Small machine shops have milling machines that stand idle because nobody is free to change the parts. They need a six-axis collaborative robot arm with two air grippers. It should push the machine's sliding door open, then take out the finished part and put in a blank on one visit. It works beside people, without a fence.

The maker sells it through dealers' catalogues to shops that have no robot engineer. One person must be able to lift it into place, and a failed control board must come out with hand tools. The control box and air valves are separate products.

The maker has a machine shop and an assembly hall. It buys from moulders, sheet-metal shops, foundries, printers, forges, extruders, electronics assemblers, spring makers, platers and bearing dealers.

| Need | Target or limit |
|---|---|
| Volume | 5,000 a year |
| Cost to make | €8,000, without control box |
| Load, grippers included | 5 kg, centred on the tool axis up to 100 mm beyond the tool face |
| Reach, base axis to tool axis, tool pointing down | 850 mm |
| Joint speed; travel | 180°/s; ±360° each |
| Repeatability | ±0.05 mm |
| Mass with grippers | 25 kg at most |
| Blanks | aluminium, 70 mm round, 22 mm thick |
| Door push, measured at the tool | 50 N |
| Supply | 48 V, 570 W peak with the control box; air at 6 bar |
| Surroundings | IP54, 0 to 50 °C |
| Power failure | holds its load; can still be pushed clear by hand |
| Mounting, on a pedestal or bench edge | four M8 on a 132 mm circle, two 8 mm pins on 120 mm |
| Tool face | ISO 9409-1-50-4-M6 |
| Safety | ISO 10218-1 |

The designer's answer:

**What the shoulder has to hold**

The six axes can be arranged in two sensible ways. A wrist whose three axes cross at one point makes the control equations easy, but its joints sit inside one another and each has to be different. If I set the wrist axes apart, one wrist joint serves three times, with only the housing's side port changed. I take that, with shoulder, elbow and first wrist parallel and each of the last two square to the one before. The upper arm runs 138 mm beside the base axis and the forearm steps back to 7 mm, so the elbow could fold to about 160° from straight; the controller stops it at 140°, to leave room for a hand.

Links of 425 and 392.2 mm, with 99.7 mm from the first wrist axis to the tool axis, put a downward-pointing tool √(917² + 133²) = 927 mm from the base axis at full stretch. At 850 mm the wrist can still work about 350 mm above or below the shoulder.

The worst load is the stretched arm, held level, with 5 kg centred 100 mm beyond the tool face. Its lever is 817 + 223 = 1,040 mm. I allow 8 kg for the upper arm, 2.9 kg for the forearm, taken at its far end to be safe, and 3 kg beyond it. The shoulder then holds 9.81 × (8 × 0.21 + 2.9 × 0.82 + 3 × 0.92 + 5 × 1.04) = 118 N m. The elbow needs about 56 N m. The first wrist needs about 12 N m: 5 × 9.81 × 0.223 = 10.9 for the load, and about 1 for the parts beyond it, which lie close to its axis.

An elbow joint of its own size would be lighter, but it would add a third set of tools and bought gears. The cost aim decides: two joint sizes, three of each, so most joint pieces are made 15,000 times a year.

**Inside a joint**

One arcminute of backlash at the shoulder moves the tool 0.27 mm, five times the repeatability allowed. That rules out an ordinary planetary gear. I use strain wave gears, size 25 and size 14, both 101:1, with crossed-roller output bearings. The large motor gives 1.7 N m, so the joint gives 1.7 × 101 × 0.76 = 130 N m lasting, against 118. The controller limits it to 150. The small joint is held to its gear's average of 14 N m, with 28 N m at peak. At 180°/s the motors turn at 3,030 rpm.

A housed servo motor would lengthen the joint and block its middle. I bond a frameless stator straight into the aluminium housing, which also carries its heat to the outside air. A tube through the shaft, 18 mm in bore on a large joint and 10 mm on a wrist, takes the leads and turns with the output. Its far end carries a second encoder ring beside the motor's, so the board reads the angle after the gear as well. Torque sensors in six joints would strain the cost aim, so I estimate joint torque from motor current. One sensing flange at the tool, with four spokes of 10 × 5 mm in 7075-T6, measures contact.

**Holding on, and letting go**

A disc brake's magnet has to hold off the whole clamping spring while the arm runs, and takes length and power in every joint. Instead, a sprung pin drops between the four arms of a steel star on the motor shaft. The star is pinched between two bronze washers by a wave spring. On a large joint, 2 faces × 0.15 × 315 N × 17.15 mm × 101 gives 164 N m, and 327 N m if the friction is 0.3. So it holds 118 N m and slips below the gear's momentary 369. The price is a drop: the star may turn a quarter turn before the pin catches, which is 0.9° at the joint. If shoulder, elbow and first wrist all drop, the load sinks up to 0.0156 × (1,040 + 615 + 223) = 29 mm before the pins catch. At friction of 0.15 the shoulder's clutch then slips up to 118 × 0.0156 ÷ (164 − 118) = 0.04 rad more, 42 mm at the load.

**Skin and bones**

Turned from solid, a housing would be mostly chips. At this volume and price I cast housings and elbow bend in A356, in a die with a sand core, because the hollow widens behind a large housing's port and turns a corner in the bend, and heat treat them to T6. Gear, stator and rear bearing seats are bored in one chucking. Each rim slants, 21° on the large housings and 23° on the wrists, so that it clears the side port yet lies low opposite, where hands reach in.

The links are drawn 6061 tubes, 84 × 3 and 74 × 5 mm, welded to forged and turned ends. The upper seam sees about 12 MPa at 150 N m. Machining each link in one piece would waste most of the bar.

A bolted flange between large joints would have to stand outside the 115 mm barrel to be reached. I use lips with sixteen face teeth, drawn together by two half rings and two M5 screws. At 4 N m the screws pull about 4 kN each. Through the 30° flanks, with friction of 0.15, that presses the lips together with about 16 kN; 150 N m of bending needs about 7 kN to keep them shut, and 150 N m of twist on the teeth's 30° flanks up to 6 kN more. One wide tooth prevents wrong clocking. The wrists are too slim for this ring and take spigots with radial M3 screws.

Caps are moulded in PC-ABS with 2 mm walls and 1.5° draft, and wear rings in acetal. Stars, washers and rear plates are stamped. Rubber rings cover the seams, and foam squeezed from 3 to 2.05 mm seals the caps.

**One visit, two grippers**

Two grippers pointing straight down side by side would both enter the vice. I set them in a V, 90° apart, so half a turn of the last axis swaps them. Bracket and fingers are sawn from extruded sections, and a flat bar pushes the door. Gripper bodies are bought. With 42 N a jaw and friction of 0.2, a gripper holds 17 N; a blank weighs 2.2 N.

Power and bus leads run inside, from board to board. The four 6 mm hoses make a 14.4 mm bundle, which cannot pass a 10 mm wrist bore, so they run outside under five straps, with loops of 1,480, 780 and 1,330 mm at base, elbow and wrist.

**Building and opening it**

Stator, rear bearing, rotor, seal plate, gear and output flange go in from the output side. Brake, encoder rings and board follow from the cap side. The finished joints are joined from the foot upward, and the leads are threaded before the next link closes their way. Flat rings, caps, tooling and hoses come last. Three screws free a cap, and the board lies behind it on four fixings.

**Against the brief**

- Load: met on joint torque at the first wrist, about 12 of 14 N m, but not yet shown at the shoulder: 118 of 130 N m at full stretch rests on estimated masses, and the motor's lasting torque at 50 °C has to be worked out; bearings, castings and clamps to be tested. At peak only 32 N m is left for lifting, so an upward start at full stretch, with about 13 kg m² including the motor's rotor, takes up to 13 × 3.14 ÷ 32 = 1.3 s to reach full speed.
- Reach: met, 927 mm at full stretch.
- Speed: to be tested. It can't be had together with peak torque: 150 N m × 3.14 rad/s ÷ 0.76 is 620 W, above the 570 W supply. Motors and grippers suit 48 V and 6 bar; keeping below 570 W is left to the controller, and to be tested.
- Travel: missed at the elbow, which the controller stops 140° from straight, because the links meet at about 160°. At 140° the first wrist axis lies 392.2 × sin 40° = 252 mm from the upper arm's centre line. Less 68 mm for the corner of the wrist's cap and 58 mm for the shoulder, that leaves 126 mm, and a hand needs 100; at 160° it would be 8 mm. Nearer the elbow the links still close like scissors, and the wrist can fold onto the arm: posed as drawn, it brings the gripped blank against the shoulder's housing at 136°, before the stop. So the force on a hand there has to be measured. The other joints have no stops within ±360°, but in some poses the forearm can meet the foot or the bench, and the grippers the arm, and near the ends of travel the hoses bend more tightly than they should, so a cell should keep its cycle away from there. Does the buyer accept this shorter travel, and the hoses' limits?
- Repeatability, IP54 and 0 to 50 °C: to be tested.
- Mass: about 22 kg by estimate, to be weighed; one person's lift into place is to be tried.
- Blanks: met, 17 N of grip against 2.2 N.
- Door push: met on the bar's strength, at 32 MPa, and on torque for a sideways push with the tool pointing down, 50 × 0.96 = 48 of 130 N m at the base and 50 × 0.17 = 8.5 of 14 at the second wrist; measuring the force is to be tested.
- Power failure: holding is met on slip torque, 164 N m against 118, with a drop of up to 29 mm and the clutch's slip on top. That can crush fingers, and a gentle drop is missed as yet: each drive board must short its motor's windings when the supply fails, to slow the sinking. The circuit has to close without power and bear the motor's current from full speed, which has to be worked out; the time the sinking takes and its force on a finger have to be measured. Pushing clear is to be tested at low friction, with the drag of the shorted windings, and missed at high: 327 N m takes some 350 N at full reach, before the arm's weight. One person can't free somebody like that: each large joint needs a sealed hand release that lifts its pin from outside the cap, with the arm held up meanwhile. How it reaches the pin, which ends inside the closed solenoid, and how it is sealed in the cap have to be worked out. A stop from full speed with dead motors may leave a large star slightly bent; whether it still holds 118 N m has to be tested. Falling at full stretch, the arm then carries 13 × 3.14² ÷ 2 = 64 J, and at low friction runs on for about a radian; how far the shorted windings cut that has to be worked out. The grippers hold only while they have air, so the valves must keep their position without power.
- Mounting and tool face: met on sizes, four 8.5 mm holes on 132 mm and two 8 mm pin holes on 120 mm, and four M6 on 50 mm round a 31.5 mm recess. The foot's pin holes still need a fit and a position. The base hose loop hangs about half a metre below the foot, which suits a pedestal or bench edge only.
- Board change with hand tools: met for the six drive boards and for the tool flange's small board. The gauge leads pass through a 6 mm hole in the small one, which alone would hold their 15-pin plug captive, so a 2 mm slot runs from the hole to the board's edge. The leads are 27 mm long and the slot's mouth is 25 mm from their root, so they slide out with the plug on.
- ISO 10218-1: to be tested. Each drive board has two processors that check each other, and either can stop the joint, but no safety rating has been assessed, and the force of a knock on a person has to be measured.
- Volume: the chosen processes suit 5,000 arms a year. Cost: not costed; the two shared joint sizes, the castings and the missing joint torque sensors serve it.

The hand release and the shorting are not in the model that follows; both must come before release. The elbow's stop at 140° is a setting in the controller, and the model leaves that joint its full range.

design.py (build123d, millimetres) builds the pieces and their assembly, and ends with product, the parts list, where each made piece names the folder of its shop programs. Its other words: bodies: what moves as one, the first standing still; joins: how the copies of a body hold; joints: a tree, each at 0 in the pose drawn; stops: copies that meet at the end of a range; couples: gears, screws, belts and cables; springs: their two ends; order: each copy with the way it comes from, and how far; show: about six seconds of the product at work; stands: false if it is held, hung or bolted down; mounted: what a wall, door or bench holds; yearly: how many are made in a year; spec: the ratings, loads, sizes and flows of such a product; drives: what moves each axis; tools: tool points with their payload; unit: two parts of one bought reducer or screw; harnesses: wires and cables with their ends, holds and runs, cut to length; tolerances: datums, sizes and fits that matter, by piece. Part 1 of 3:

FILE: design.py
"""Six-axis collaborative arm, 5 kg and 850 mm, with two air grippers for machine tending."""
import functools
import math
from types import SimpleNamespace

from build123d import *


# ---------------------------------------------------------------- axes and pose
SHOULDER_HEIGHT, UPPER_ARM, FOREARM = 162.5, 425, 392.2
WRIST_SIDE, WRIST_REACH, TOOL_REACH = 133.3, 99.7, 99.6
UPPER_SIDE, FORE_SIDE = 138, 7  # the tubes' centre lines beside axis 1
UPPER_ANGLE, FORE_ANGLE, WRIST_ANGLE = 137, 31, 6.5  # from +x toward +z
TOOL_LEAN = -1
TRAVEL = 360  # each way from the controller's zero, from which the axes stand at:
POSE = (90, -UPPER_ANGLE, UPPER_ANGLE - FORE_ANGLE, FORE_ANGLE - WRIST_ANGLE - 90, TOOL_LEAN - 90, 0)

# ---------------------------------------------------------------- joint modules
# A module's z runs from its output to its cap, x through its side port; the origin is where the two axes cross.
LARGE = SimpleNamespace(
    name="Large", r=57.5, end=-63.3, rim=36, slant=21, blend=7, crown=63, crown_tilt=4, crown_r=7, reliefs=(),
    post_r=49, post_angles=(0, 120, 240), post_tops=(60.5, 55.5, 55.5),
    posts=(10, 40, 40), post_notch=10, rib_angles=(30, 70, 290, 330),
    wall=4, floor=-11, cup_r=43.5, deck=14, deck_t=4.5, hub_r=25, room_from=0, room_r=53,  # casting
    boss_r=40, boss_angles=(50, 125, 235, 315), dowel_angles=(80, 330), boss_reach=1, lead_d=10,
    gear=25, gear_d=110, gear_circle=102, bolts=12, bolt=4, gear_bolt=30, out_circle=75, out_bolts=16, out_bolt=25,
    face=-57, spline_d=85, spline_t=10, flex_d=64, race_d=89, outer_from=-43, brim_t=3, shoulder=-21,
    flange_t=5, nose=-75, tube_d=22, tube_bore=18, press=0.05, tube_bearing=(20, 25, 4),
    stator_d=80, stator_bore=57, stack=(-17, 5), end_turns=3, motor=1.7,
    bearing=(30, 42, 7), bearing_z=9, seat_d=33, seal=(35, 45, 5), shaft_bore=24, shaft_end=27, ring_seat=30,
    star_z=19.5, star_r=19.2, arm_root=6.5, arm_blend=6, friction_t=0.8, clip=(28.6, 1.5), plate_z=24, plate_bore=47.6, spacer=6, board_dowel=(3, 16),
    solenoid=(13, 22, 20), solenoid_angle=180, solenoid_holes=17, solenoid_screw=3, pin_r=33, pin_d=6, guide_d=9,
    spring=(30.4, 38.4, 0.75, 1.4), spring_free=2.8, spring_force=315, preload=(35, 41, 0.4),  # bore, diameter, strip, fitted height
    track_r=(15.5, 21.5), board_r=52.6, notch=(40, 20, 25),  # notch: depth from the axis, width, angle
    plugs=dict(J1=(-3, 33), J2=(43, -12), J3=(-33, 20), J4=(32, -11), J5=(0, -35), J6=(-35, -17.5), J7=(-12, 39)),
    rated=130, peak=150)  # N m: the motor through a gear of 76% efficiency; the controller's limit
SMALL = SimpleNamespace(
    name="Small", r=37.5, end=-46, rim=22.5, slant=23, blend=8, crown=56, crown_tilt=0, crown_r=9,
    reliefs=((180, 2.5, 0.5, 51), (149, 18, 0.4, 38.5)),  # a rib and a panel on the cap's side: angle, width, rise, top
    post_r=30, post_angles=(60, 180, 300), post_tops=(49, 49, 49),
    posts=(40, 40, 40), post_notch=8, rib_angles=(20, 75, 285, 340),
    wall=3, floor=-5.5, cup_r=28.5, deck=10, deck_t=3.5, hub_r=16.5, room_from=19.5, room_r=31,  # casting
    boss_r=29.5, boss_angles=(42, 105, 255, 318), dowel_angles=(87, 273), boss_reach=6, lead_d=8,
    gear=14, gear_d=70, gear_circle=64, bolts=8, bolt=3, gear_bolt=25, out_circle=44, out_bolts=8, out_bolt=16,
    face=-44, spline_d=50, spline_t=6.5, flex_d=35.6, race_d=53, outer_from=-36.5, brim_t=2.5, shoulder=-18,
    flange_t=3, nose=-56.2, tube_d=12, tube_bore=10, press=0.03, tube_bearing=(12, 18, 4),
    stator_d=50, stator_bore=30, stack=(-12.5, 1.5), end_turns=3.5, motor=0.4,
    bearing=(17, 26, 5), bearing_z=6.5, seat_d=18.5, seal=(20, 26, 4), shaft_bore=13, shaft_end=20.5, ring_seat=21,
    star_z=14, star_r=11.5, arm_root=4, arm_blend=3, friction_t=0.5, clip=(16.2, 1), plate_z=18, plate_bore=29, spacer=10, board_dowel=(3, 20),
    solenoid=(11, 16, 18), solenoid_angle=143, solenoid_holes=12.6, solenoid_screw=2, pin_r=22, pin_d=4, guide_d=6,
    spring=(17.4, 22.4, 0.4, 1), spring_free=1.9, spring_force=100, preload=(21, 25.5, 0.2),
    track_r=(10.5, 14.5), board_r=33.7, notch=(24, 20, 0),
    plugs=dict(J1=(-2.5, 21.5), J2=(19.5, 12.5), J3=(-14, -4), J4=(19.5, -12.5), J5=(-5, -19.5), J6=(-21.5, -8)),
    rated=14, peak=28)  # N m: the gear's average torque; the controller's limit
RATIO, SPEED = 101, 180  # a gear sold as 100:1 gives 101 with its flexspline held
PORT_STEP, STOCK, EYE_STEP = 0.5, 1.5, 1.1  # EYE_STEP: the rear bearing's shoulder, in which the brake's wave spring turns
FIT, DOWEL_PRESS, BOND, LEAD_IN, EDGE = 0.04, 0.02, 0.06, 0.5, 0.3  # on diameters; LEAD_IN and EDGE are chamfers
CAP_WALL, CAP_DRAFT, BEAD, BEAD_H, WELL_D, CAP_GAP = 2, 1.5, 1.4, 2.7, 6.8, 0.7
RIB_T, RIB_H, RIB_DEPTH, RIB_PLAY, RIB_NOTCH, POST_FLATS, POST_SEAT, STUD = 1.2, 32, 3, 0.5, 3, 5.5, 7, 6
GASKET_T, GASKET_SET, WASHER_T = 3, 2.05, 0.5
PLATE_T, SPACER_STUD, BOARD_T, TRACK_GAP = 2, 8, 1.6, 1.7
RING_H, RING_WEB, RING_SKIRT, RING_GAP, TUBE_GAP = 3.3, 0.8, 3.2, 1, 0.8  # encoder rings
BOSS_D, FENCE_T, PRELOAD_T, PILOT, DIAPHRAGM_ROOM = 8, 3, 1, 3, 1
STAR_ARMS, STAR_T, ARM_TIP, ARM_PAST, PIN_GAP, PIN_STROKE = 4, 1.5, 2.4, 1.5, 0.8, 3.2
KEYWAY_W, KEYWAY_DEPTH, KEYWAY_ANGLES, CLUTCH_PLAY = 3, 1, (90, 270), 0.1
GEAR_DOWEL, DOWEL_PLAY = (3, 10), 0.1
ROTOR_RIM, ROTOR_HUB, ROTOR_WEB = 5, 2, 4  # a large rotor's magnets with their yoke, its hub, and the web between
BOARD_SCREW, CAP_SCREW, SPACER_FLOOR = 5, 6, 1.8  # the button screws' lengths, and what lies between a spacer's thread and its stud
TIE_POST = (15, BOARD_SCREW)
HUB_WALL, NOSE_WALL = 0.8, 2.5  # round the wire tube's two ends
BAND_T, BAND_STRETCH, BAND_LIP, BAND_TAPER, BAND_TIP, WEAR_T, WEAR_PLAY = 1.3, 0.01, 0.3, 2.2, 0.25, 1, 0.3
WRIST_LIP, WRIST_LEAN, LIP_GROOVE_R = 0.7, 0.9, 34.4  # how far a wrist's lip is pressed, and leans inward
WEAR_SPIGOT, WEAR_ROOT, CORD, CORD_GROOVE = (1.5, 3.2), 0.6, 1.5, (1.15, 2.1)  # the wear ring and its O-ring: across, along

# ---------------------------------------------------------------- connections
# Clamped lips with face teeth, measured from the plane where they meet
LIP_BORE, POCKETED_BORE, LIP_NECK, LIP_RELIEF, LIP_TIP = 41.5, 38, 45, 45.2, 47
LIP_LENGTH, RIDGE, FLANK, ROOT_R, END_WALL = 6.5, (2.3, 3.3), 30, 0.7, 6
TEETH, TOOTH_W, TOOTH_H, FACE_GAP = 16, 9, 2.3, 0.7
INDEX_W, INDEX_POCKET_W = 17, 19  # the index tooth only clocks the lips, and stands clear in its pocket
CLAMP_R, CLAMP_W, CLAMP_GAP, CLAMP_SCREW_R, CLAMP_SEAT, CLAMP_SLOT = 56.5, 12.4, 4, 51, 7, 9
# Spigot and sleeve with radial countersunk screws, which lie in the middle of the flat ring's seat on the sleeve's end
WRIST_JOIN = SimpleNamespace(d=65, length=8.2, seat_d=72.6, seat=5.8, edge=0, screw=3, head=5.5, sunk=0.1, angles=range(30, 360, 60))  # heads to ISO 14581
FORE_JOIN = SimpleNamespace(d=91, length=11, seat_d=98, seat=11, edge=EDGE, screw=4, head=8.96, sunk=0.2, angles=[22.5 + 45 * k for k in range(8)])  # heads to ISO 10642
LIP_PLANE, SPIGOT_END = -71, -56.2  # a large and a small module's output
PORT_PLANE, SPIGOT_ROOT = UPPER_SIDE + LIP_PLANE, SPIGOT_END + WRIST_JOIN.length
HOUSINGS = {  # module, kind of port, where its lip, spigot or sleeve starts
    "Large housing": (LARGE, "lip", PORT_PLANE - LIP_LENGTH),
    "Wrist 1 housing": (SMALL, "spigot", 47),
    "Wrist 2 housing": (SMALL, "sleeve", WRIST_SIDE - FORE_SIDE + SPIGOT_END),
    "Wrist 3 housing": (SMALL, "sleeve", WRIST_REACH + SPIGOT_END)}

# ---------------------------------------------------------------- foot, tubes, bend
FOOT_R, FOOT_RIM, FOOT_BORE, FOOT_CIRCLE, FOOT_HOLE, POCKET_R = 74.5, 22, 49, 132, 8.5, 7.5
FOOT_PINS, FOOT_PIN_D, GLAND_Z, GLAND_FLAT, EARTH_R, FOOT_ROOF, LUG_T = 120, 8, 16, 72.5, 43.5, 72, 0.8
FOOT_CAP, GLAND_THREAD = (100, 10), (16, 1.5, 12)
BOLT_ANGLES = (45, 135, 225, 315)
UPPER_R, UPPER_BORE, FORE_R, FORE_BORE, FORE_FLARE_R = 42, 39, 37, 32, 51
UPPER_NECK, FORE_NECK, WELD_SPIGOT, WELD_STEP, WELD_BACKING = 52.5, 60, 4, 0.5, 1.5  # where the tubes are welded to their flared ends
UPPER_LENGTH = UPPER_ARM - 2 * PORT_PLANE
BEND_LIP, BEND_END, BEND_WALL = UPPER_SIDE - FORE_SIDE + LIP_PLANE, 58.5, 4
BEND_ROWS = [(0, 115, 115), (15, 115.5, 114), (30, 116, 112), (45, 115, 109), (60, 111, 106), (75, 105.5, 103.5), (90, 102, 102)]  # angle, depth, width
FORE_LENGTH = FOREARM - BEND_END - HOUSINGS["Wrist 1 housing"][2]

# ---------------------------------------------------------------- tool flange, from the tool face
TOOL_D, TOOL_SPIGOT, TOOL_RECESS, TOOL_CIRCLE, TOOL_PIN = 63, 6.5, 31.5, 50, 6  # ISO 9409-1-50-4-M6
FLANGE_TOP, TOOL_GAP = TOOL_REACH + SPIGOT_END, 0.3
WEB, WEB_BORE, FACE_T, SPOKES, SPOKE_W, SPOKE_R = (21, 24.5), 30, 12, (15, 20), 10, (13, 24.5)
SENSOR_CIRCLE, SENSOR_ANGLES, ORING_Z, ORING_ROOT = 56, [22.5 + 45 * k for k in range(8)], 9.3, 30.2
SOCKET_Z, SOCKET_FLAT, SOCKET_FLAT_W, SOCKET_FLANK = 30.5, 33.7, 12, 41
TOOL_BOARD_R, TOOL_BOARD_Z, TOOL_POST_R, TOOL_POST_ANGLES, GAUGE_LEAD = 24.5, 27.5, 20.5, (45, 135, 270), (10, 0)
TOOL_PLUGS = dict(J1=(12, -14.5), J2=(18.5, 0), J3=(-15, 0), J4=(-11.5, -14))
GAUGE_NETS = ["+2V5", *[f"G{k}{side}" for k in range(6) for side in "PN"], "NTC", "GND"]
SOCKET_NETS = ["AI0", "AI1", "DI0", "DI1", "+24V_TOOL", "DO0", "DO1", "GND"]

# ---------------------------------------------------------------- tooling
ADAPTER_R, ADAPTER_T, ADAPTER_RIM, ADAPTER_PILOT, ADAPTER_SEAT = 34, 12, 5.5, 4, 9.5
BAR, BAR_SEAT, BAR_TOP, BAR_SCREW_Z = (16, 8, 74), 31.7, 4, -5.5
V_AT, V_ANGLE, V_PAD, V_LEG, V_BRIDGE, V_WAIST, V_ROOT = (27, -45), 45, 8, 8, 6, 22, 2  # V_AT: the middle of a gripper's mounting face
BRIDGE_SCREW_X, BRIDGE_DOWEL_Y, TOOLING_DOWEL, GRIPPER_DOWEL_X = 5, 7, (4, 10), 8
GRIPPER, GRIPPER_HOLES, RAIL = (27.6, 42, 54), 32, (26, 56, 9.5)
JAW_POST, JAW_SHUT, JAW_STROKE, JAW_HOLES = (10, 8, 23), 17, 9, (7, 18)
FINGER, FINGER_STEP, FINGER_SEAT, FINGER_BORE, FINGER_HEEL, FINGER_FLANK = (25, 23, 31), 8, 5, 8, (13, 15), 6
BLANK_D, BLANK_T, BLANK_OPEN = 70, 22, 1
AIR_PORTS, ELBOW_OUT, ELBOW_MOUTH = ((7, 12), (-7, 36)), 13, 16
HOSE_D, HOSES, BUNDLE_D = 6, 4, 14.4
STRAP_W, STRAP_T, STRAP_EYE, STRAP_LIFT = 8, 1.6, 10, 49  # it leaves the tube this many degrees to each side of the hoses
UPPER_STRAPS, FORE_STRAPS, FLANGE_STRAP = (116, 302), (120, 318), 12.7

# thread: pitch, clearance hole, cap head, key
METRIC = {2: (0.4, 2.4, 3.8, 1.5), 2.5: (0.45, 2.9, 4.5, 2), 3: (0.5, 3.4, 5.5, 2.5), 4: (0.7, 4.5, 7, 3), 5: (0.8, 5.5, 8.5, 4), 6: (1, 6.6, 10, 5)}
ON, UNDER = (Align.CENTER, Align.CENTER, Align.MIN), (Align.CENTER, Align.CENTER, Align.MAX)
PORT = Plane((0, 0, 0), x_dir=(0, 0, 1), z_dir=(1, 0, 0)).location


# ================================================================ sketches and hole features
def tan(angle):
    return math.tan(math.radians(angle))


def polar(r, angle):
    return r * math.cos(math.radians(angle)), r * math.sin(math.radians(angle))


def spread(count):
    return [360 * (k + 0.5) / count for k in range(count)]


def circle(r, angles, z=0, flip=False):
    """Places on a bolt circle, their z up, or down if flipped."""
    return [Pos(*polar(r, a), z) * Rot(180 * flip, 0, 0) for a in angles]


def radial(r, angles, z):
    """Places on a barrel, their z pointing outward."""
    return [Rot(0, 0, a) * Pos(r, 0, z) * Rot(0, 90, 0) for a in angles]


def outline(corners):
    """A closed outline as steps (x, y, radius of the arc that leads there, + to the left). A corner's third number is its radius, or if negative its chamfer."""
    steps = []
    for before, corner, after in zip(corners[-1:] + corners[:-1], corners, corners[1:] + corners[:1]):
        at, size = Vector(*corner[:2]), corner[2] if len(corner) > 2 else 0
        if not size:
            steps.append((at.X, at.Y, 0))
            continue
        back, on = ((Vector(*p[:2]) - at).normalized() for p in (before, after))
        leg = -size if size < 0 else size / tan(back.get_angle(on) / 2)
        a, b = at + back * leg, at + on * leg
        steps += [(a.X, a.Y, 0), (b.X, b.Y, math.copysign(size, on.cross(back).Z) if size > 0 else 0)]
    return steps


def section(corners, plane=Plane.XZ):
    steps = outline(corners)
    with BuildSketch(plane) as sketch:
        with BuildLine():
            for a, b in zip(steps[-1:] + steps[:-1], steps):
                if b[2]:
                    RadiusArc(a[:2], b[:2], -b[2])
                else:
                    Line(a[:2], b[:2])
        make_face()
    return sketch.sketch


def ring_profile(bore, d, z0, z1, edge=0):
    return [(bore / 2, z0, -edge), (d / 2, z0, -edge), (d / 2, z1, -edge), (bore / 2, z1, -edge)]


def turned(corners):
    with BuildPart() as body:
        revolve(section(corners), Axis.Z)
    return body.part


def cut(feature, places=(Pos(),)):
    with Locations(*places):
        add(feature, mode=Mode.SUBTRACT)


def point_length(d):
    return d / 2 / tan(70)


def tap_drill_depth(d, depth):
    """To the drill's point."""
    return depth + 2 * METRIC[d][0] + point_length(d - METRIC[d][0])


@functools.cache
def tapped(d, depth):
    core, tip = d - METRIC[d][0], tap_drill_depth(d, depth)
    return turned([(0, 0), (d / 2, 0), (d / 2, -depth), (core / 2, -depth), (core / 2, point_length(core) - tip), (0, -tip)])


@functools.cache
def drilled(d, depth):
    return turned([(0, 0), (d / 2, 0), (d / 2, -depth), (0, -depth - point_length(d))])


@functools.cache
def counterbored(d, bore, above, below):
    """About the face that the head bears on."""
    r = METRIC[d][1] / 2
    return turned([(0, above), (bore / 2, above), (bore / 2, 0), (r, 0), (r, -below), (0, -below)])


def countersunk(join):
    r, mouth = METRIC[join.screw][1] / 2, join.head / 2 + join.sunk
    return turned([(0, 1.5), (mouth + 0.02, 1.5), (mouth + 0.02, 0.02), (r, r - mouth), (r, -6), (0, -6)])


def lip(plane, way, toothed):
    """A clamped lip from the root of its neck to its bore; way is +1 if it faces up."""
    face, bore = (TOOTH_H / 2, LIP_BORE) if toothed else (TOOTH_H / 2 - FACE_GAP, POCKETED_BORE)
    rows = [(LIP_NECK, -LIP_LENGTH, ROOT_R), (LIP_NECK, -RIDGE[1] - (LIP_TIP - LIP_NECK) * tan(FLANK)), (LIP_TIP, -RIDGE[1]), (LIP_TIP, -RIDGE[0]),
            (LIP_RELIEF, LIP_TIP - LIP_RELIEF - RIDGE[0]), (LIP_RELIEF, face), (bore, face)]
    return [(r, plane + way * u, *corner) for r, u, *corner in rows]


def cast_lip(plane):
    return [(LIP_TIP, plane - LIP_LENGTH), *lip(plane, 1, False), (POCKETED_BORE, plane - LIP_LENGTH - 1), (LIP_TIP, plane - LIP_LENGTH - 1)]


@functools.cache
def tooth_ridges(index_w):
    """Sixteen roof-shaped ridges standing on z = 0; the one on +x is too wide for any other pocket, and there holds the lips too far apart for the clamp."""
    high = TOOTH_W / 2 * tan(FLANK)
    with BuildPart() as ridges:
        for k in range(TEETH):
            half = (TOOTH_W if k else index_w) / 2
            top = [(0, high)] if k else [(half - TOOTH_W / 2, high), (TOOTH_W / 2 - half, high)]
            plane = Plane(Rot(0, 0, 360 * k / TEETH) * Plane.YZ.offset(POCKETED_BORE - 2).location)
            extrude(section([(-half, 0), (half, 0), *top], plane), 13.5)
    return ridges.part


@functools.cache
def tooth_gaps():
    with BuildPart() as gaps:
        revolve(section(ring_profile(2 * LIP_BORE - 2, 2 * LIP_TIP + 2, 0, TOOTH_H + 0.2)), Axis.Z)
        cut(tooth_ridges(INDEX_W))
    return gaps.part


def cut_teeth(plane, way):
    cut(tooth_gaps(), [Pos(0, 0, plane - way * TOOTH_H / 2) * Rot(90 - 90 * way, 0, 0)])


def cut_pockets(plane, frame=Pos()):
    cut(tooth_ridges(INDEX_POCKET_W), [frame * Pos(0, 0, plane + TOOTH_H / 2) * Rot(180, 0, 0)])


def sleeve(join, z):
    """From the root of the flat ring's seat, over its end, to the floor of its bore at z."""
    end = z + join.length
    return [(join.seat_d / 2, end - join.seat), (join.seat_d / 2, end, -join.edge), (join.d / 2, end, -LEAD_IN), (join.d / 2, z)]


def sleeve_shoulder(z):
    """The corner that is chamfered off behind a wrist's flat ring, to let the countersinks in."""
    r, root = sleeve(WRIST_JOIN, z)[0]
    return [(SMALL.r, root + r - SMALL.r), (r, root), (SMALL.r, root)]


def sleeve_holes(join, z, frame=Pos()):
    return [frame * at for at in radial(join.seat_d / 2, join.angles, z + join.length - join.seat / 2)]


def spigot_holes(join, root, way, frame=Pos()):
    """way is +1 if the spigot points up from its root."""
    return [frame * at for at in radial(join.d / 2, join.angles, root + way * join.seat / 2)]


def rim_plane(s, lift=0):
    return Plane(Pos(0, 0, s.rim) * Rot(0, -s.slant, 0)).offset(lift)


def board_z(s):
    return s.plate_z + PLATE_T + s.spacer


def lead_z(s):
    return s.stack[1] + s.end_turns / 2


def lead_r(s):
    return (s.stator_d / 2 + s.cup_r) / 2


def post_tops(s):
    return [Rot(0, 0, a) * Pos(s.post_r, 0, z) for a, z in zip(s.post_angles, s.post_tops)]


def post_seats(s):
    return [at * Pos(0, 0, -h) for at, h in zip(post_tops(s), s.posts)]


def gear_dowel_place(s, flip=False):
    return circle(s.gear_circle / 2, [180], s.shoulder, flip)


def gear_dowel_depth(s):
    return GEAR_DOWEL[1] - 2 * s.brim_t + 0.5


def tube_mouth(s):
    return board_z(s) + BOARD_T


def rotor_top(s):
    """The face of the rotor, and of the bearing in it, on which the two encoder rings seat."""
    return board_z(s) - TRACK_GAP - RING_H


def tube_bearing_z(s):
    return rotor_top(s) - s.tube_bearing[2]


def friction_levels(s):
    return s.star_z - s.friction_t, s.star_z + STAR_T


def clip_z(s):
    return s.star_z + STAR_T + s.friction_t


def wear_seat(s):
    return s.gear_d / 2 - WEAR_PLAY


def hub_top(s):
    return s.bearing_z + s.bearing[2] + 1.5


# ================================================================ housings
def housing_skin(s):
    """Barrel and side port, blended, before their ends are cut."""
    with BuildPart() as skin:
        Cylinder(s.r, 4 * s.r, rotation=(0, 0, 180))
        with Locations(PORT):
            Cylinder(s.r - PORT_STEP, 100, align=ON)
        fillet([e for e in skin.edges() if e.geom_type not in (GeomType.LINE, GeomType.CIRCLE)], s.blend)
    return skin.part


def port_core_r(name):
    s, kind, _ = HOUSINGS[name]
    return {"lip": POCKETED_BORE - STOCK, "spigot": 26, "sleeve": s.room_r}[kind]


@functools.cache
def housing_room(name):
    """The hollow as cast, open at the output, the cap and the port"""
    s, kind, grey = HOUSINGS[name]
    inside, mouth, eye = s.r - s.wall, port_core_r(name), s.bearing[1] / 2 - EYE_STEP - STOCK
    with BuildPart() as room:
        with Locations(PORT * Pos(0, 0, s.room_from)):
            Cylinder(s.room_r, grey - (END_WALL if kind == "lip" else s.wall) - s.room_from, align=ON)
        if kind != "sleeve":
            fillet(room.faces().sort_by(Axis.X)[-1].edges(), 2)
        if kind == "lip":
            split(bisect_by=Plane.XY.offset(-30))
        with Locations(PORT * Pos(0, 0, s.room_from + 1)):
            Cylinder(mouth, grey + 20 - s.room_from, align=ON)
        with Locations((0, 0, s.floor if s is LARGE else s.deck)):
            Cylinder(inside, 80, align=ON, rotation=(0, 0, 180))
        revolve(section([(0, -80), (s.r, -80), (s.r, s.floor, 1.5), (s.cup_r, s.floor, 2), (s.cup_r, s.deck), (s.hub_r, s.deck, 1.5),
                         (s.hub_r, hub_top(s)), (0, hub_top(s))]), Axis.Z, mode=Mode.SUBTRACT)
        with BuildSketch(Plane.XY.offset(s.floor - 1)):
            for angle in s.boss_angles + s.dowel_angles:
                with Locations(Rot(0, 0, angle) * Pos(s.boss_r + s.boss_reach / 2, 0)):
                    SlotCenterToCenter(s.boss_reach, BOSS_D)
        extrude(amount=s.plate_z - s.floor + 2, mode=Mode.SUBTRACT)
        if s is LARGE:  # the cap's posts stand on a lug over the port and on two ribs
            for at, h in zip(post_seats(s), s.posts):
                with BuildSketch(Plane(at * Pos(4, 0, 1))):
                    SlotCenterToCenter(8, BOSS_D)
                extrude(amount=-h - 2, mode=Mode.SUBTRACT)
        else:  # a fence from boss to boss keeps the leads off the brake star
            start = Plane(Rot(0, 0, s.boss_angles[-1]) * Plane.XZ.location)
            face, top = s.cup_r - FENCE_T, s.plate_z - 1
            revolve(section([(face - 2, s.deck - 1), (s.cup_r, s.deck - 1), (s.cup_r, top, 1), (face, top, 1), (face, s.deck, 1.5), (face - 2, s.deck)], start),
                    Axis.Z, 2 * s.boss_angles[0], mode=Mode.SUBTRACT)
        gear, motor, under = s.gear_d / 2 - STOCK, s.stator_d / 2 - STOCK, s.deck - s.deck_t
        revolve(section([(0, s.end - 10), (gear, s.end - 10), (gear, s.shoulder - STOCK, 2), (motor, s.shoulder - STOCK), (motor, under, 1.5),
                         (eye, under), (eye, s.plate_z), (0, s.plate_z)]), Axis.Z)
    return room.part


def housing_bores(s):
    """Seats of O-ring, gear, stator and rear bearing, bored in one chucking"""
    gear, motor, seat, top = s.gear_d / 2, s.stator_d / 2, (s.bearing[1] + BOND / 2) / 2, s.bearing_z + s.bearing[2]
    mouth, step = wear_seat(s) + CORD_GROOVE[0], s.end + CORD_GROOVE[1]
    return [(mouth + 0.3, s.end), (mouth, s.end + LEAD_IN), (mouth, step), (gear, step, -0.3), (gear, s.shoulder), (motor, s.shoulder, -LEAD_IN), (motor, s.stack[1]),
            (seat + LEAD_IN, s.stack[1]), (seat + LEAD_IN, s.deck - s.deck_t), (seat, s.deck - s.deck_t + LEAD_IN), (seat, top), (seat - EYE_STEP, top), (seat - EYE_STEP, hub_top(s) + 1)]


def port_profile(name):
    s, kind, grey = HOUSINGS[name]
    if kind == "lip":
        return cast_lip(PORT_PLANE)
    if kind == "sleeve":
        return sleeve(WRIST_JOIN, grey)
    r, end = (WRIST_JOIN.d - FIT) / 2, grey + WRIST_JOIN.length
    return [(r, grey), (r, end, -LEAD_IN), (port_core_r(name), end), (port_core_r(name), grey)]


def housing(name):
    s, kind, grey = HOUSINGS[name]
    with BuildPart() as body:
        add(housing_skin(s))
        split(bisect_by=Plane.XY.offset(s.end))
        split(bisect_by=Plane.YZ.offset(port_profile(name)[0][1]), keep=Keep.BOTTOM)
        split(bisect_by=rim_plane(s), keep=Keep.BOTTOM)
        cut(housing_room(name))
        revolve(section([(0, s.end), *housing_bores(s), (0, hub_top(s) + 1)]), Axis.Z, mode=Mode.SUBTRACT)
        add(PORT * turned(port_profile(name)))
        if kind == "lip":
            cut_pockets(PORT_PLANE, PORT)
        elif kind == "sleeve":
            with Locations(PORT * Pos(0, 0, grey)):
                Cylinder(WRIST_JOIN.d / 2, WRIST_JOIN.length, align=ON, mode=Mode.SUBTRACT)
            cut(turned(sleeve_shoulder(grey)), [PORT])
            cut(countersunk(WRIST_JOIN), sleeve_holes(WRIST_JOIN, grey, PORT))
        else:
            cut(drilled(3, 8), spigot_holes(WRIST_JOIN, grey, 1, PORT))
        cut(tapped(s.bolt, 2.5 * s.bolt), circle(s.gear_circle / 2, spread(s.bolts), s.shoulder, flip=True))
        cut(drilled(GEAR_DOWEL[0] - DOWEL_PRESS, gear_dowel_depth(s) + 1), gear_dowel_place(s, flip=True))
        with Locations((0, 0, s.plate_z)):  # seat of the rear plate
            Cylinder(s.r - s.wall - 0.2, 2, align=ON, mode=Mode.SUBTRACT)
        cut(tapped(3, 7), circle(s.boss_r, s.boss_angles, s.plate_z) + post_seats(s))
        cut(drilled(s.board_dowel[0] - DOWEL_PRESS, 7), circle(s.boss_r, s.dowel_angles, s.plate_z))
        with Locations(*post_seats(s)):
            Cylinder(POST_SEAT / 2, 2, align=ON, mode=Mode.SUBTRACT)
        with BuildSketch(Plane(Pos(lead_r(s) - 3, 0, s.shoulder))):  # open slot for the motor's leads and key
            SlotCenterToCenter(6, s.lead_d)
        extrude(amount=s.deck - s.deck_t - 0.5 - s.shoulder, mode=Mode.SUBTRACT)
    return body.part


def make_large_housing():
    return housing("Large housing")


def make_wrist_1_housing():
    return housing("Wrist 1 housing")


def make_wrist_2_housing():
    return housing("Wrist 2 housing")


def make_wrist_3_housing():
    return housing("Wrist 3 housing")


def cap_dome(s, wall):
    foot, high = s.r + 0.4 - wall, 80
    with BuildPart() as dome:
        Cone(foot, foot - high * tan(CAP_DRAFT), high, align=ON, rotation=(0, 0, 90))
        split(bisect_by=Plane(Pos(0, 0, s.crown - wall) * Rot(0, -s.crown_tilt, 0)), keep=Keep.BOTTOM)
        fillet(dome.faces().sort_by(Axis.Z)[-1].edges(), s.crown_r - wall)
    return dome.part


def cap_wells(s, wall):
    """The screws' wells, open to the outside."""
    with BuildPart() as wells:
        with BuildSketch(*[Plane(at * Pos(6, 0, CAP_WALL * (not wall))) for at in post_tops(s)]):
            SlotCenterToCenter(12, WELL_D + 2 * wall)
        extrude(amount=14, taper=-CAP_DRAFT)
    return wells.part


def rib_r(s):
    return s.r - s.wall - RIB_PLAY


def rib_tip(s, angle):
    return s.rim + polar(rib_r(s), angle)[0] * tan(s.slant) - RIB_DEPTH


def cap_ribs(s):
    """They reach into the housing's bore, and pass a knock on the cap to the casting"""
    r = rib_r(s)
    with BuildPart() as ribs:
        for angle in s.rib_angles:
            tip = rib_tip(s, angle)
            over = tip + RIB_DEPTH + GASKET_SET + 1.8
            with BuildPart():
                with BuildSketch(Plane(Rot(0, 0, angle) * Pos(r, 0, tip))):
                    Rectangle(12, RIB_T - 0.3)
                extrude(amount=RIB_H, taper=-0.5)
                extrude(section([(r - 2.5, tip), (r - 0.6, tip), (r, tip + 1), (r + 0.1, over), (r + 4, over + 1), (r + 4, tip + RIB_H), (r - 3.5, tip + RIB_H)],
                                Plane(Rot(0, 0, angle) * Plane.XZ.location)), 2, both=True, mode=Mode.INTERSECT)
        add(cap_dome(s, CAP_WALL / 2), mode=Mode.INTERSECT)
    return ribs.part


def cap_relief(s, angle, width, rise, top):
    with BuildPart() as relief:
        with BuildSketch(Plane(Rot(0, 0, angle) * Pos(s.r, 0, top))):
            Rectangle(10, width)
        extrude(amount=-top, taper=-0.5)
        add(cap_dome(s, -rise), mode=Mode.INTERSECT)
    return relief.part


def rim_drum(s, r, lift):
    with BuildPart() as drum:
        Cylinder(r, 80, align=ON, rotation=(0, 0, 90))
        split(bisect_by=rim_plane(s, lift), keep=Keep.BOTTOM)
    return drum.part


def make_cap(s):
    with BuildPart() as cap:
        add(rim_drum(s, s.r + BEAD, CAP_GAP + BEAD_H))
        fillet(cap.faces().sort_by(Axis.Z)[-1].edges(), 1)
        add(cap_dome(s, 0))
        for relief in s.reliefs:
            add(cap_relief(s, *relief))
        split(bisect_by=rim_plane(s, CAP_GAP))
        with BuildPart(mode=Mode.SUBTRACT):
            add(cap_dome(s, CAP_WALL))
            cut(cap_wells(s, 1.4))
        cut(rim_drum(s, s.r + 0.4, GASKET_SET))  # rebate for the seal
        add(cap_ribs(s))
        cut(cap_wells(s, 0))
        with Locations(*post_tops(s)):
            Cylinder(METRIC[3][1] / 2, CAP_WALL, align=ON, mode=Mode.SUBTRACT)
    return cap.part


def gasket_axes(s, inset):
    r = s.r - 0.3 - inset
    return r / math.cos(math.radians(s.slant)), r


def cap_seal_place(s):
    return rim_plane(s).location * Pos(GASKET_SET / 2 * tan(s.slant), 0)


def make_cap_seal(s):
    """Closed-cell foam, drawn free; the cap stands on its posts and squeezes it by a third."""
    with BuildPart() as seal:
        with BuildSketch():
            Ellipse(*gasket_axes(s, 0))
            Ellipse(*gasket_axes(s, s.wall - 0.5), mode=Mode.SUBTRACT)
        extrude(amount=GASKET_T)
    return seal.part


# A flat ring's edges, from its outside to its bore: distance from the bore, and beyond the face that it seals on.
# The large ring's lips taper to the bore's side. A wrist's lip leans inward over the sleeve's end, and bends like a V-ring's
LIP_ROOM = SMALL.end - WEAR_T - SPIGOT_ROOT
TAPERED_LIP = [(BAND_T, BAND_LIP - BAND_TAPER), (BAND_TIP, BAND_LIP), (0, BAND_LIP)]
LEANING_LIP = [(BAND_T, -LIP_ROOM), (BAND_TIP - WRIST_LEAN, WRIST_LIP), (-WRIST_LEAN, WRIST_LIP), (0, -LIP_ROOM - LEAD_IN)]
# seat, room between the faces that it seals on, thickness, and its two lips
BANDS = {"Large": (2 * CLAMP_R, LARGE.end - WEAR_T - LIP_PLANE + LIP_LENGTH, BAND_T, (TAPERED_LIP, TAPERED_LIP)),
         "Small": (WRIST_JOIN.seat_d, WRIST_JOIN.seat + LIP_ROOM, BAND_T, (None, LEANING_LIP)),
         "Forearm": (FORE_JOIN.seat_d, FORE_JOIN.seat, 2.1, (None, None))}


def flat_ring_profile(size):
    """As moulded, before it is stretched on."""
    seat, room, thick, lips = BANDS[size]
    bore = round(seat * (1 - BAND_STRETCH), 1) / 2
    low, high = (edge or [(thick, 0), (0, 0)] for edge in lips)
    return [(bore + t, -w) for t, w in low] + [(bore + t, room + w) for t, w in high[::-1]]


def make_flat_ring(size):
    return turned(flat_ring_profile(size))


def wear_ring_profile(s):
    """An O-ring round its spigot seals it to the housing, and holds it against the lip's drag."""
    seat, (wall, length) = wear_seat(s), WEAR_SPIGOT
    return [(seat - wall, -WEAR_T), (s.r, -WEAR_T), (s.r, 0), (seat, 0, WEAR_ROOT), (seat, length, -LEAD_IN), (seat - wall, length)]


def make_wear_ring(s):
    return turned(wear_ring_profile(s))


# ================================================================ foot, tubes, bend, clamps
def foot_profile():
    plane, seat = SHOULDER_HEIGHT + LIP_PLANE, FOOT_CAP[1] + 0.5
    return [(FOOT_CAP[0] / 2, 0, -1), (FOOT_R, 0, -LEAD_IN), (FOOT_R, FOOT_RIM, 20), (LARGE.r, plane - LIP_LENGTH, -EDGE), *lip(plane, 1, False),
            (POCKETED_BORE, FOOT_ROOF, -1), (FOOT_BORE, FOOT_ROOF, 1), (FOOT_BORE, seat), (FOOT_CAP[0] / 2, seat)]


def foot_pocket():
    """The right-angled vee round a bolt on +x."""
    apex, leg = FOOT_CIRCLE / 2 - POCKET_R * math.sqrt(2), 25
    return [(apex, 0, POCKET_R), (apex + leg, -leg), (apex + leg, leg)]


def make_foot():
    """A sealing cap shuts it underneath"""
    with BuildPart() as foot:
        revolve(section(foot_profile()), Axis.Z)
        cut_pockets(SHOULDER_HEIGHT + LIP_PLANE)
        for angle in BOLT_ANGLES:
            extrude(section(foot_pocket(), Plane(Pos(0, 0, FOOT_RIM) * Rot(0, 0, angle))), 70, mode=Mode.SUBTRACT)
        cut(drilled(FOOT_HOLE, FOOT_RIM), circle(FOOT_CIRCLE / 2, BOLT_ANGLES, FOOT_RIM))
        cut(drilled(FOOT_PIN_D, 10), circle(FOOT_PINS / 2, (90, 270), flip=True))
        with Locations(*radial(GLAND_FLAT, [180], GLAND_Z)):
            Cylinder(12, 5, align=ON, mode=Mode.SUBTRACT)
            Cylinder(GLAND_THREAD[0] / 2, GLAND_THREAD[2], align=UNDER, mode=Mode.SUBTRACT)
            Cylinder((GLAND_THREAD[0] - GLAND_THREAD[1]) / 2, GLAND_FLAT - FOOT_BORE + 2, align=UNDER, mode=Mode.SUBTRACT)
        cut(tapped(4, 8), circle(EARTH_R, [90], FOOT_ROOF, flip=True))
    return foot.part


def weld_spigot(r, bore, z):
    """The end of a flare's neck, from its outside to its bore. The spigot centres the tube and backs the weld."""
    seat = bore + WELD_STEP
    return [(r, z), (seat - BOND / 2, z), (seat - BOND / 2, z + WELD_SPIGOT, -LEAD_IN), (seat - WELD_BACKING, z + WELD_SPIGOT, -EDGE)]


def weld_socket(r, bore, z, way):
    """A tube's end at z, from its bore to its outside; way is +1 if the tube lies above it."""
    floor = z + way * (WELD_SPIGOT + 0.5)
    return [(bore, floor + way * WELD_STEP), (bore + WELD_STEP, floor), (bore + WELD_STEP, z), (r, z)]


def upper_flare_profile():
    r, a = LARGE.r - PORT_STEP, LIP_LENGTH
    collar, flare, neck = 5, 22, weld_spigot(UPPER_R, UPPER_BORE, UPPER_NECK)
    return [*lip(0, -1, True)[::-1], (r, a, -EDGE), (r, a + collar, 3), (UPPER_R, a + flare, 12), *neck, (neck[-1][0], a + 14), (LIP_BORE, a + 4)]


def make_upper_flare():
    with BuildPart() as flare:
        revolve(section(upper_flare_profile()), Axis.Z)
        cut_teeth(0, -1)
    return flare.part


def upper_tube_profile():
    return weld_socket(UPPER_R, UPPER_BORE, UPPER_NECK, 1) + weld_socket(UPPER_R, UPPER_BORE, UPPER_LENGTH - UPPER_NECK, -1)[::-1]


def make_upper_tube():
    return turned(upper_tube_profile())


def forearm_flare_profile():
    spigot, a = (FORE_JOIN.d - BOND) / 2, FORE_JOIN.length
    collar, flare, neck = 7, 25, weld_spigot(FORE_R, FORE_BORE, FORE_NECK)
    return [(38.5, 0.3, -1), (spigot, 0.3, -LEAD_IN), (spigot, a), (FORE_FLARE_R, a, -EDGE), (FORE_FLARE_R, a + collar, 5), (FORE_R, a + flare, 15),
            *neck, (neck[-1][0], 30), (38.5, 20)]


def make_forearm_flare():
    with BuildPart() as flare:
        revolve(section(forearm_flare_profile()), Axis.Z)
        cut(drilled(4, 9), spigot_holes(FORE_JOIN, FORE_JOIN.length, -1))
    return flare.part


def forearm_tube_profile():
    band, end = FORE_LENGTH - BANDS["Small"][1], sleeve(WRIST_JOIN, FORE_LENGTH - WRIST_JOIN.length)
    return [*weld_socket(FORE_R, FORE_BORE, FORE_NECK, 1), (FORE_R, band, -EDGE), (LIP_GROOVE_R, band), (LIP_GROOVE_R, end[0][1]), *end, (FORE_BORE, end[-1][1] - LEAD_IN)]


def make_forearm_tube():
    with BuildPart() as tube:
        revolve(section(forearm_tube_profile()), Axis.Z)
        cut(countersunk(WRIST_JOIN), sleeve_holes(WRIST_JOIN, FORE_LENGTH - WRIST_JOIN.length))
    return tube.part


def bend_loft(wall):
    """Sections that fan about the bend's inner corner."""
    with BuildPart() as body:
        for angle, depth, width in BEND_ROWS:
            throat = 1 + 1.5 * angle / 90
            with BuildSketch(Plane(Pos(BEND_END, 0, BEND_LIP - LIP_LENGTH) * Rot(0, -angle, 0) * Pos(-throat - depth / 2, 0))):
                Ellipse(depth / 2 - wall, width / 2 - wall)
        loft()
    return body.part


@functools.cache
def bend_room():
    with BuildPart() as room:
        add(bend_loft(BEND_WALL))
        split(bisect_by=Plane.XY.offset(BEND_LIP - LIP_LENGTH - END_WALL), keep=Keep.BOTTOM)
        split(bisect_by=Plane.YZ.offset(BEND_END - BEND_WALL), keep=Keep.BOTTOM)
        with Locations((0, 0, 40)):
            Cylinder(POCKETED_BORE - STOCK, 35, align=ON)
        with Locations(PORT * Pos(0, 0, 48)):
            Cylinder(FORE_JOIN.d / 2 - STOCK, 35, align=ON)
    return room.part


def make_elbow_bend():
    with BuildPart() as bend:
        add(bend_loft(0))
        cut(bend_room())
        revolve(section(cast_lip(BEND_LIP)), Axis.Z)
        cut_pockets(BEND_LIP)
        add(PORT * turned(sleeve(FORE_JOIN, BEND_END)))
        cut(countersunk(FORE_JOIN), sleeve_holes(FORE_JOIN, BEND_END, PORT))
    return bend.part


def clamp_profile():
    """Only the 30 degree flanks touch the lips; the bead between them gives the screws their wall."""
    jaw, root, bead, back = LIP_NECK + 0.6, LIP_TIP + 0.4, LIP_RELIEF + 0.8, RIDGE[0] - 0.6
    half = [(CLAMP_R, CLAMP_W / 2, -1), (jaw, CLAMP_W / 2, 0), (jaw, RIDGE[1] + (LIP_TIP - jaw) * tan(FLANK), 0),
            (root, RIDGE[1] + (LIP_TIP - root) * tan(FLANK), 0), (root, back, 0), (bead, back - root + bead, 0)]
    return half + [(r, -z, edge) for r, z, edge in half[::-1]]


def clamp_screw_places(y):
    return [Pos(x, y, 0) * Rot(-90, 0, 0) for x in (-CLAMP_SCREW_R, CLAMP_SCREW_R)]


def make_plain_clamp_half():
    with BuildPart() as half:
        revolve(section(clamp_profile()), Axis.Z)
        split(bisect_by=Plane.ZX.offset(CLAMP_GAP / 2))
        with BuildSketch(Plane.XZ.offset(-CLAMP_SEAT)):  # open seats in place of counterbores with a thin wall
            with Locations(*circle(CLAMP_SCREW_R + 5, (0, 180))):
                SlotCenterToCenter(10, CLAMP_SLOT)
        extrude(amount=-30, mode=Mode.SUBTRACT)
        cut(drilled(METRIC[5][1], CLAMP_SEAT), clamp_screw_places(CLAMP_SEAT))
    return half.part


def make_tapped_clamp_half():
    with BuildPart() as half:
        revolve(section(clamp_profile()), Axis.Z)
        split(bisect_by=Plane.XZ.offset(CLAMP_GAP / 2))
        cut(tapped(5, 12.5), clamp_screw_places(-CLAMP_GAP / 2))
    return half.part


# ================================================================ made pieces inside a module
def flange_web(s):
    """Outer face of the hub round the front bearing, and its radius."""
    return s.face - s.bearing[2] - 3.5, s.bearing[1] / 2 + 2.5


def output_flange_profile(s):
    """As turned; the trough round the hub is milled."""
    seat, floor, tube, rim = s.bearing[1] / 2, s.face - s.bearing[2] - PRELOAD_T, s.tube_d / 2, s.face + PILOT
    if s is LARGE:
        outside = [(tube + NOSE_WALL, s.nose), (tube + NOSE_WALL, LIP_PLANE - TOOTH_H / 2), *lip(LIP_PLANE, -1, True)[-2:0:-1], (LIP_NECK, rim)]
    else:
        r = (WRIST_JOIN.d - FIT) / 2
        outside = [(r, SPIGOT_END, -LEAD_IN), (r, SPIGOT_ROOT), (r - 0.5, SPIGOT_ROOT), (r - 0.5, rim, -0.3)]
    return [(s.tube_bore / 2, s.nose), *outside, (s.spline_d / 2, rim, -0.3), (s.spline_d / 2, s.face), (seat, s.face, -LEAD_IN), (seat, floor),
            (tube, floor, -LEAD_IN), (tube, s.nose + 1), (s.tube_bore / 2, s.nose + 1)]


def flange_trough(s):
    """Radii of nose, hub and outer wall, and the depths between them."""
    web, hub = flange_web(s)
    return s.tube_d / 2 + NOSE_WALL, hub, LIP_BORE if s is LARGE else 25.5, web, s.face - s.flange_t


def make_output_flange(s):
    nose, hub, wall, web, floor = flange_trough(s)
    with BuildPart() as flange:
        revolve(section(output_flange_profile(s)), Axis.Z)
        revolve(section([(0, -80), (wall, -80), (wall, floor), (hub, floor), (hub, web), (nose, web), (nose, s.nose), (0, s.nose)]), Axis.Z, mode=Mode.SUBTRACT)
        cut(drilled(METRIC[s.bolt][1], s.flange_t), circle(s.out_circle / 2, spread(s.out_bolts), s.face))
        if s is LARGE:
            cut_teeth(LIP_PLANE, -1)
        else:
            cut(drilled(3, 8), spigot_holes(WRIST_JOIN, SPIGOT_ROOT, -1))
    return flange.part


def tube_journal_d(s):
    return s.tube_bearing[0] - 0.01


def wire_tube_profile(s):
    """Pressed into the output flange at one end; the other floats in a thin ball bearing in the rotor."""
    bore, seat, journal = s.tube_bore / 2, (s.tube_d + s.press) / 2, tube_journal_d(s) / 2
    step, end = s.face - s.bearing[2], tube_mouth(s) - TUBE_GAP
    return [(bore, s.nose + 1, -0.3), (seat, s.nose + 1, -0.3), (seat, step), (journal, step + 1), (journal, end, -0.3), (bore, end, -0.3)]


def make_wire_tube(s):
    return turned(wire_tube_profile(s))


def journal_d(s):
    return s.bearing[0] + 0.01


def tube_bearing_seat(s):
    """From its mouth to its floor."""
    r = (s.tube_bearing[1] + BOND / 2) / 2
    return [(r, rotor_top(s), -0.3), (r, tube_bearing_z(s))]


def rotor_shaft_profile(s, stock=0):
    journal, seat, land = (d / 2 + stock for d in (journal_d(s), s.seat_d, s.seal[0]))
    bore, groove = s.shaft_bore / 2, s.clip[0] / 2
    front, cam, clip = s.face - s.bearing[2] + 0.3, s.face + s.spline_t, clip_z(s)
    mouth = [*tube_bearing_seat(s), (bore, tube_bearing_z(s))] if s is LARGE else [(bore, s.shaft_end, -0.3)]
    return [(bore, front, -0.3), (journal, front, -LEAD_IN), (journal, s.face), (seat, s.face, -0.3), (seat, cam), (land, cam, -0.3), (land, s.stack[0]),
            (seat, s.stack[0]), (seat, s.bearing_z, -0.3), (journal, s.bearing_z), (journal, clip - 0.1), (groove, clip - 0.1),
            (groove, clip + s.clip[1]), (journal, clip + s.clip[1]), (journal, s.shaft_end, -LEAD_IN), *mouth]


def keyway_floor(s):
    return s.bearing[0] / 2 - KEYWAY_DEPTH


def keyway_places(s):
    """The centres of their round ends, on their floors."""
    return radial(keyway_floor(s), KEYWAY_ANGLES, friction_levels(s)[0] - 0.4)


def make_rotor_shaft(s):
    with BuildPart() as shaft:
        revolve(section(rotor_shaft_profile(s)), Axis.Z)
        with BuildSketch(*[Plane(at * Pos(-6, 0)) for at in keyway_places(s)]):  # for the friction washers' tabs
            SlotCenterToCenter(12, KEYWAY_W)
        extrude(amount=2 * KEYWAY_DEPTH, mode=Mode.SUBTRACT)
    return shaft.part

def bearing_hub_profile():
    """A wrist's shaft is too slim for the tube's bearing, which stands in this hub on its end."""
    s = SMALL
    bore, r, land, foot = (s.bearing[0] + FIT) / 2, s.ring_seat / 2, s.tube_bearing[1] / 2 - 1.5, s.shaft_end - PILOT
    return [(bore, foot, -0.3), (r, foot, -0.3), (r, rotor_top(s), -0.3), *tube_bearing_seat(s), (land, tube_bearing_z(s)), (land, s.shaft_end), (bore, s.shaft_end)]


def make_bearing_hub():
    return turned(bearing_hub_profile())


def seal_z(s):
    return s.shoulder - 1.5 - s.seal[2]


def seal_plate_profile(s):
    r, seat, eye, face = (s.gear_d - FIT) / 2, s.seal[1] / 2, s.seal[0] / 2 + 1, s.shoulder - s.brim_t
    hub, _ = diaphragm_recess(s)
    return [(seat, seal_z(s), -LEAD_IN), (hub, seal_z(s)), (hub, face), (r, face), (r, s.shoulder, -LEAD_IN), (eye, s.shoulder),
            (eye, s.shoulder - 1.5), (seat, s.shoulder - 1.5)]


def diaphragm_recess(s):
    """Its inner and outer radius. The plate bears on the flexspline's brim only, and leaves the diaphragm free to warp."""
    return s.seal[1] / 2 + 2.5, s.race_d / 2 + 0.3


def make_seal_plate(s):
    face, (inner, outer) = s.shoulder - s.brim_t, diaphragm_recess(s)
    with BuildPart() as plate:
        revolve(section(seal_plate_profile(s)), Axis.Z)
        revolve(section(ring_profile(2 * inner, 2 * outer, face, face + DIAPHRAGM_ROOM)), Axis.Z, mode=Mode.SUBTRACT)
        cut(drilled(METRIC[s.bolt][1], s.brim_t), circle(s.gear_circle / 2, spread(s.bolts), s.shoulder))
        cut(drilled(GEAR_DOWEL[0] + 2 * DOWEL_PLAY, s.brim_t), gear_dowel_place(s))
    return plate.part


def spring_z(s):
    return friction_levels(s)[0] - s.spring[3]


def thrust_ring_profile(s):
    """Its foot stands on the bearing's inner ring only."""
    bore, foot, r, z = s.bearing[0] / 2 + CLUTCH_PLAY, race_d(s.bearing) / 2 - 0.2, s.spring[1] / 2, s.bearing_z + s.bearing[2]
    return [(bore, z), (foot, z), (foot, z + 0.4), (r, z + 0.4), (r, spring_z(s)), (bore, spring_z(s))]


def make_thrust_ring(s):
    return turned(thrust_ring_profile(s))


def make_friction_washer(s):
    """One lies on each face of the star. Their tabs stand in the shaft's keyways, so that neither spring nor snap ring is rubbed."""
    with BuildPart() as washer:
        with BuildSketch():
            Circle(s.spring[1] / 2)
            Circle(s.bearing[0] / 2 + CLUTCH_PLAY, mode=Mode.SUBTRACT)
            with Locations(*[Rot(0, 0, a) * Pos(keyway_floor(s) + CLUTCH_PLAY + 1, 0) for a in KEYWAY_ANGLES]):
                Rectangle(2, KEYWAY_W - CLUTCH_PLAY)
        extrude(amount=s.friction_t)
    return washer.part


def make_brake_star(s):
    """Light and springy: its thin ring and tapered arms take up their own energy when they meet the pin at full speed."""
    root, tip = s.star_r - 2, s.pin_r + ARM_PAST
    with BuildPart() as star:
        with BuildSketch() as plan:
            Circle(s.star_r)
            with PolarLocations(0, STAR_ARMS):
                Polygon((root, -s.arm_root / 2), (tip, -ARM_TIP / 2), (tip, ARM_TIP / 2), (root, s.arm_root / 2), align=None)
            fillet(plan.vertices().group_by(SortBy.DISTANCE)[0], s.arm_blend)
            fillet(plan.vertices().group_by(SortBy.DISTANCE)[-1], 0.8)
            Circle(s.bearing[0] / 2 + CLUTCH_PLAY, mode=Mode.SUBTRACT)
        extrude(amount=STAR_T)
    return star.part


def solenoid_place(s):
    return Rot(0, 0, s.solenoid_angle) * Pos(s.pin_r, 0)


def notched_disc(s, r):
    """Located by two dowels; notched for the cap's posts, and for the wires to the side port."""
    depth, width, angle = s.notch
    with BuildSketch() as plan:
        Circle(r)
        with Locations(Rot(0, 0, angle) * Pos(depth + 10, 0)):
            RectangleRounded(20, width, 3, mode=Mode.SUBTRACT)
        with Locations(*[Rot(0, 0, a) * Pos(s.post_r + 5, 0) for a in s.post_angles]):
            SlotCenterToCenter(10, s.post_notch, mode=Mode.SUBTRACT)
        with Locations(*circle(s.boss_r, s.boss_angles)):
            Circle(METRIC[3][1] / 2, mode=Mode.SUBTRACT)
        with Locations(*circle(s.boss_r, s.dowel_angles)):
            Circle((s.board_dowel[0] + DOWEL_PLAY) / 2, mode=Mode.SUBTRACT)
    return plan.sketch


def make_rear_plate(s):
    with BuildPart() as plate:
        extrude(notched_disc(s, s.board_r + 0.2), PLATE_T)
        Hole(s.plate_bore / 2)
        with Locations(solenoid_place(s)):
            Hole((s.guide_d + DOWEL_PLAY) / 2)  # pilots the solenoid's guide, and takes the star's blow from it
            with GridLocations(0, s.solenoid_holes, 1, 2):
                Hole(METRIC[s.solenoid_screw][1] / 2)
    return plate.part


def make_drive_board(s):
    with BuildPart() as board:
        extrude(notched_disc(s, s.board_r), BOARD_T)
        with BuildSketch():
            with Locations(solenoid_place(s) * Pos(9.5, 0)):
                RectangleRounded(s.solenoid[0] + 21, s.solenoid[1] + 2, 1.5)
            for angle in s.rib_angles:
                if rib_tip(s, angle) < board_z(s) + BOARD_T:
                    with Locations(Rot(0, 0, angle) * Pos(rib_r(s), 0)):
                        SlotCenterToCenter(4, RIB_NOTCH)
        extrude(amount=BOARD_T, mode=Mode.SUBTRACT)
        Hole(s.tube_d / 2 + HUB_WALL + 0.7)
    return board.part


# ================================================================ tool flange
def flange_housing_profile():
    mouth, seat, room = TOOL_D / 2 + TOOL_GAP, TOOL_D / 2, 31.2
    return [(mouth, TOOL_SPIGOT, -LEAD_IN), (SMALL.r, TOOL_SPIGOT, -2), sleeve_shoulder(FLANGE_TOP)[0], *sleeve(WRIST_JOIN, FLANGE_TOP), (room, FLANGE_TOP), (room, WEB[1]),
            (WEB_BORE / 2, WEB[1]), (WEB_BORE / 2, WEB[0]), (seat, WEB[0]), (seat, SPOKES[0] + 1), (mouth, SPOKES[0])]


def make_flange_housing():
    with BuildPart() as body:
        revolve(section(flange_housing_profile()), Axis.Z)
        cut(countersunk(WRIST_JOIN), sleeve_holes(WRIST_JOIN, FLANGE_TOP))
        cut(drilled(METRIC[3][1], WEB[1] - WEB[0]), circle(SENSOR_CIRCLE / 2, SENSOR_ANGLES, WEB[1]))
        cut(drilled(3, WEB[1] - WEB[0]), circle(TOOL_POST_R, TOOL_POST_ANGLES, WEB[1]))
        socket, = radial(SOCKET_FLAT, [180], SOCKET_Z)
        with BuildSketch(Plane(socket)):
            Rectangle(SOCKET_FLAT_W, 50)
        extrude(amount=6, taper=-SOCKET_FLANK, mode=Mode.SUBTRACT)
        with Locations(socket):
            Cylinder(4, 4, align=UNDER, mode=Mode.SUBTRACT)  # M8 x 0.5
    return body.part


def sensor_flange_profile():
    r, root = (TOOL_D - FIT) / 2, ORING_ROOT
    return [(0, 6.2), (TOOL_RECESS / 2, 6.2), (TOOL_RECESS / 2, 0, -LEAD_IN), (r, 0, -LEAD_IN), (r, ORING_Z - 1.4), (root, ORING_Z - 1.4), (root, ORING_Z + 1.4), (r, ORING_Z + 1.4),
            (r, FACE_T), (SPOKE_R[0], FACE_T), (SPOKE_R[0], SPOKES[0], 1), (r, SPOKES[0]), (r, WEB[0], -LEAD_IN), (SPOKE_R[1], WEB[0]), (SPOKE_R[1], SPOKES[1]), (0, SPOKES[1])]


def sensor_windows():
    """Four windows leave the spokes that the gauges read"""
    with BuildSketch(Plane.XY.offset(SPOKES[0])) as windows:
        Circle(SPOKE_R[1] - 0.5)
        Circle(SPOKE_R[0] + 1.2, mode=Mode.SUBTRACT)
        Rectangle(TOOL_D, SPOKE_W, mode=Mode.SUBTRACT)
        Rectangle(SPOKE_W, TOOL_D, mode=Mode.SUBTRACT)
        fillet(windows.vertices(), 3.2)
    return windows.sketch


def make_sensor_flange():
    with BuildPart() as flange:
        revolve(section(sensor_flange_profile()), Axis.Z)
        extrude(sensor_windows(), 7, mode=Mode.SUBTRACT)
        cut(drilled(3, 6), circle(SENSOR_CIRCLE / 2, SENSOR_ANGLES, WEB[0]))
        cut(tapped(6, 8), circle(TOOL_CIRCLE / 2, BOLT_ANGLES, flip=True))
        cut(drilled(TOOL_PIN, 7), circle(TOOL_CIRCLE / 2, [180], flip=True))
    return flange.part


def make_tool_board():
    with BuildPart() as board:
        Cylinder(TOOL_BOARD_R, BOARD_T, align=ON)
        with Locations(*circle(TOOL_POST_R, TOOL_POST_ANGLES)):
            Hole(1.6)
        with Locations(GAUGE_LEAD):
            Hole(3)
        with Locations((GAUGE_LEAD[0] - 1.5, 0)):  # slot to the edge, which lets the gauges' leads out with their plug on
            Box(2, 30, 5, align=(Align.CENTER, Align.MIN, Align.CENTER), mode=Mode.SUBTRACT)
    return board.part


# ================================================================ tooling
def adapter_profile():
    """Its pilot centres it in the flange's recess; its rim covers the flange's spigot without touching it."""
    pilot, rim = (TOOL_RECESS - FIT) / 2, TOOL_D / 2 + TOOL_GAP
    return [(0, -ADAPTER_T), (ADAPTER_R, -ADAPTER_T, -LEAD_IN), (ADAPTER_R, ADAPTER_RIM, -EDGE), (rim, ADAPTER_RIM), (rim, 0), (pilot, 0), (pilot, ADAPTER_PILOT, -LEAD_IN), (0, ADAPTER_PILOT)]


def bridge_screw_places(z):
    return circle(BRIDGE_SCREW_X, (0, 180), z, flip=True)


def bridge_dowel_places(flip=False):
    return circle(BRIDGE_DOWEL_Y, (90, 270), -ADAPTER_T, flip)


def make_adapter():
    with BuildPart() as adapter:
        revolve(section(adapter_profile()), Axis.Z)
        cut(counterbored(6, 11, ADAPTER_T - ADAPTER_SEAT, ADAPTER_SEAT), circle(TOOL_CIRCLE / 2, BOLT_ANGLES, -ADAPTER_SEAT, flip=True))
        cut(drilled(TOOL_PIN - DOWEL_PRESS, 7), circle(TOOL_CIRCLE / 2, [180]))
        cut(drilled(5, ADAPTER_T + ADAPTER_PILOT), bridge_screw_places(-ADAPTER_T))
        cut(drilled(TOOLING_DOWEL[0] - DOWEL_PRESS, 6), bridge_dowel_places(flip=True))
        with Locations(*radial(BAR_SEAT, [270], BAR_SCREW_Z)):
            Box(30, BAR[0] + 0.2, 6, align=ON, mode=Mode.SUBTRACT)
            add(tapped(6, 12), mode=Mode.SUBTRACT)
        with Locations((0, -BAR_SEAT)):  # the door bar's slot goes on through the rim
            Box(BAR[0] + 0.2, 8, ADAPTER_RIM, align=ON, mode=Mode.SUBTRACT)
    return adapter.part


V_SEAT = Pos(V_AT[0], 0, V_AT[1]) * Rot(0, 180 - V_ANGLE, 0)  # a gripper's mounting face, z toward its jaws
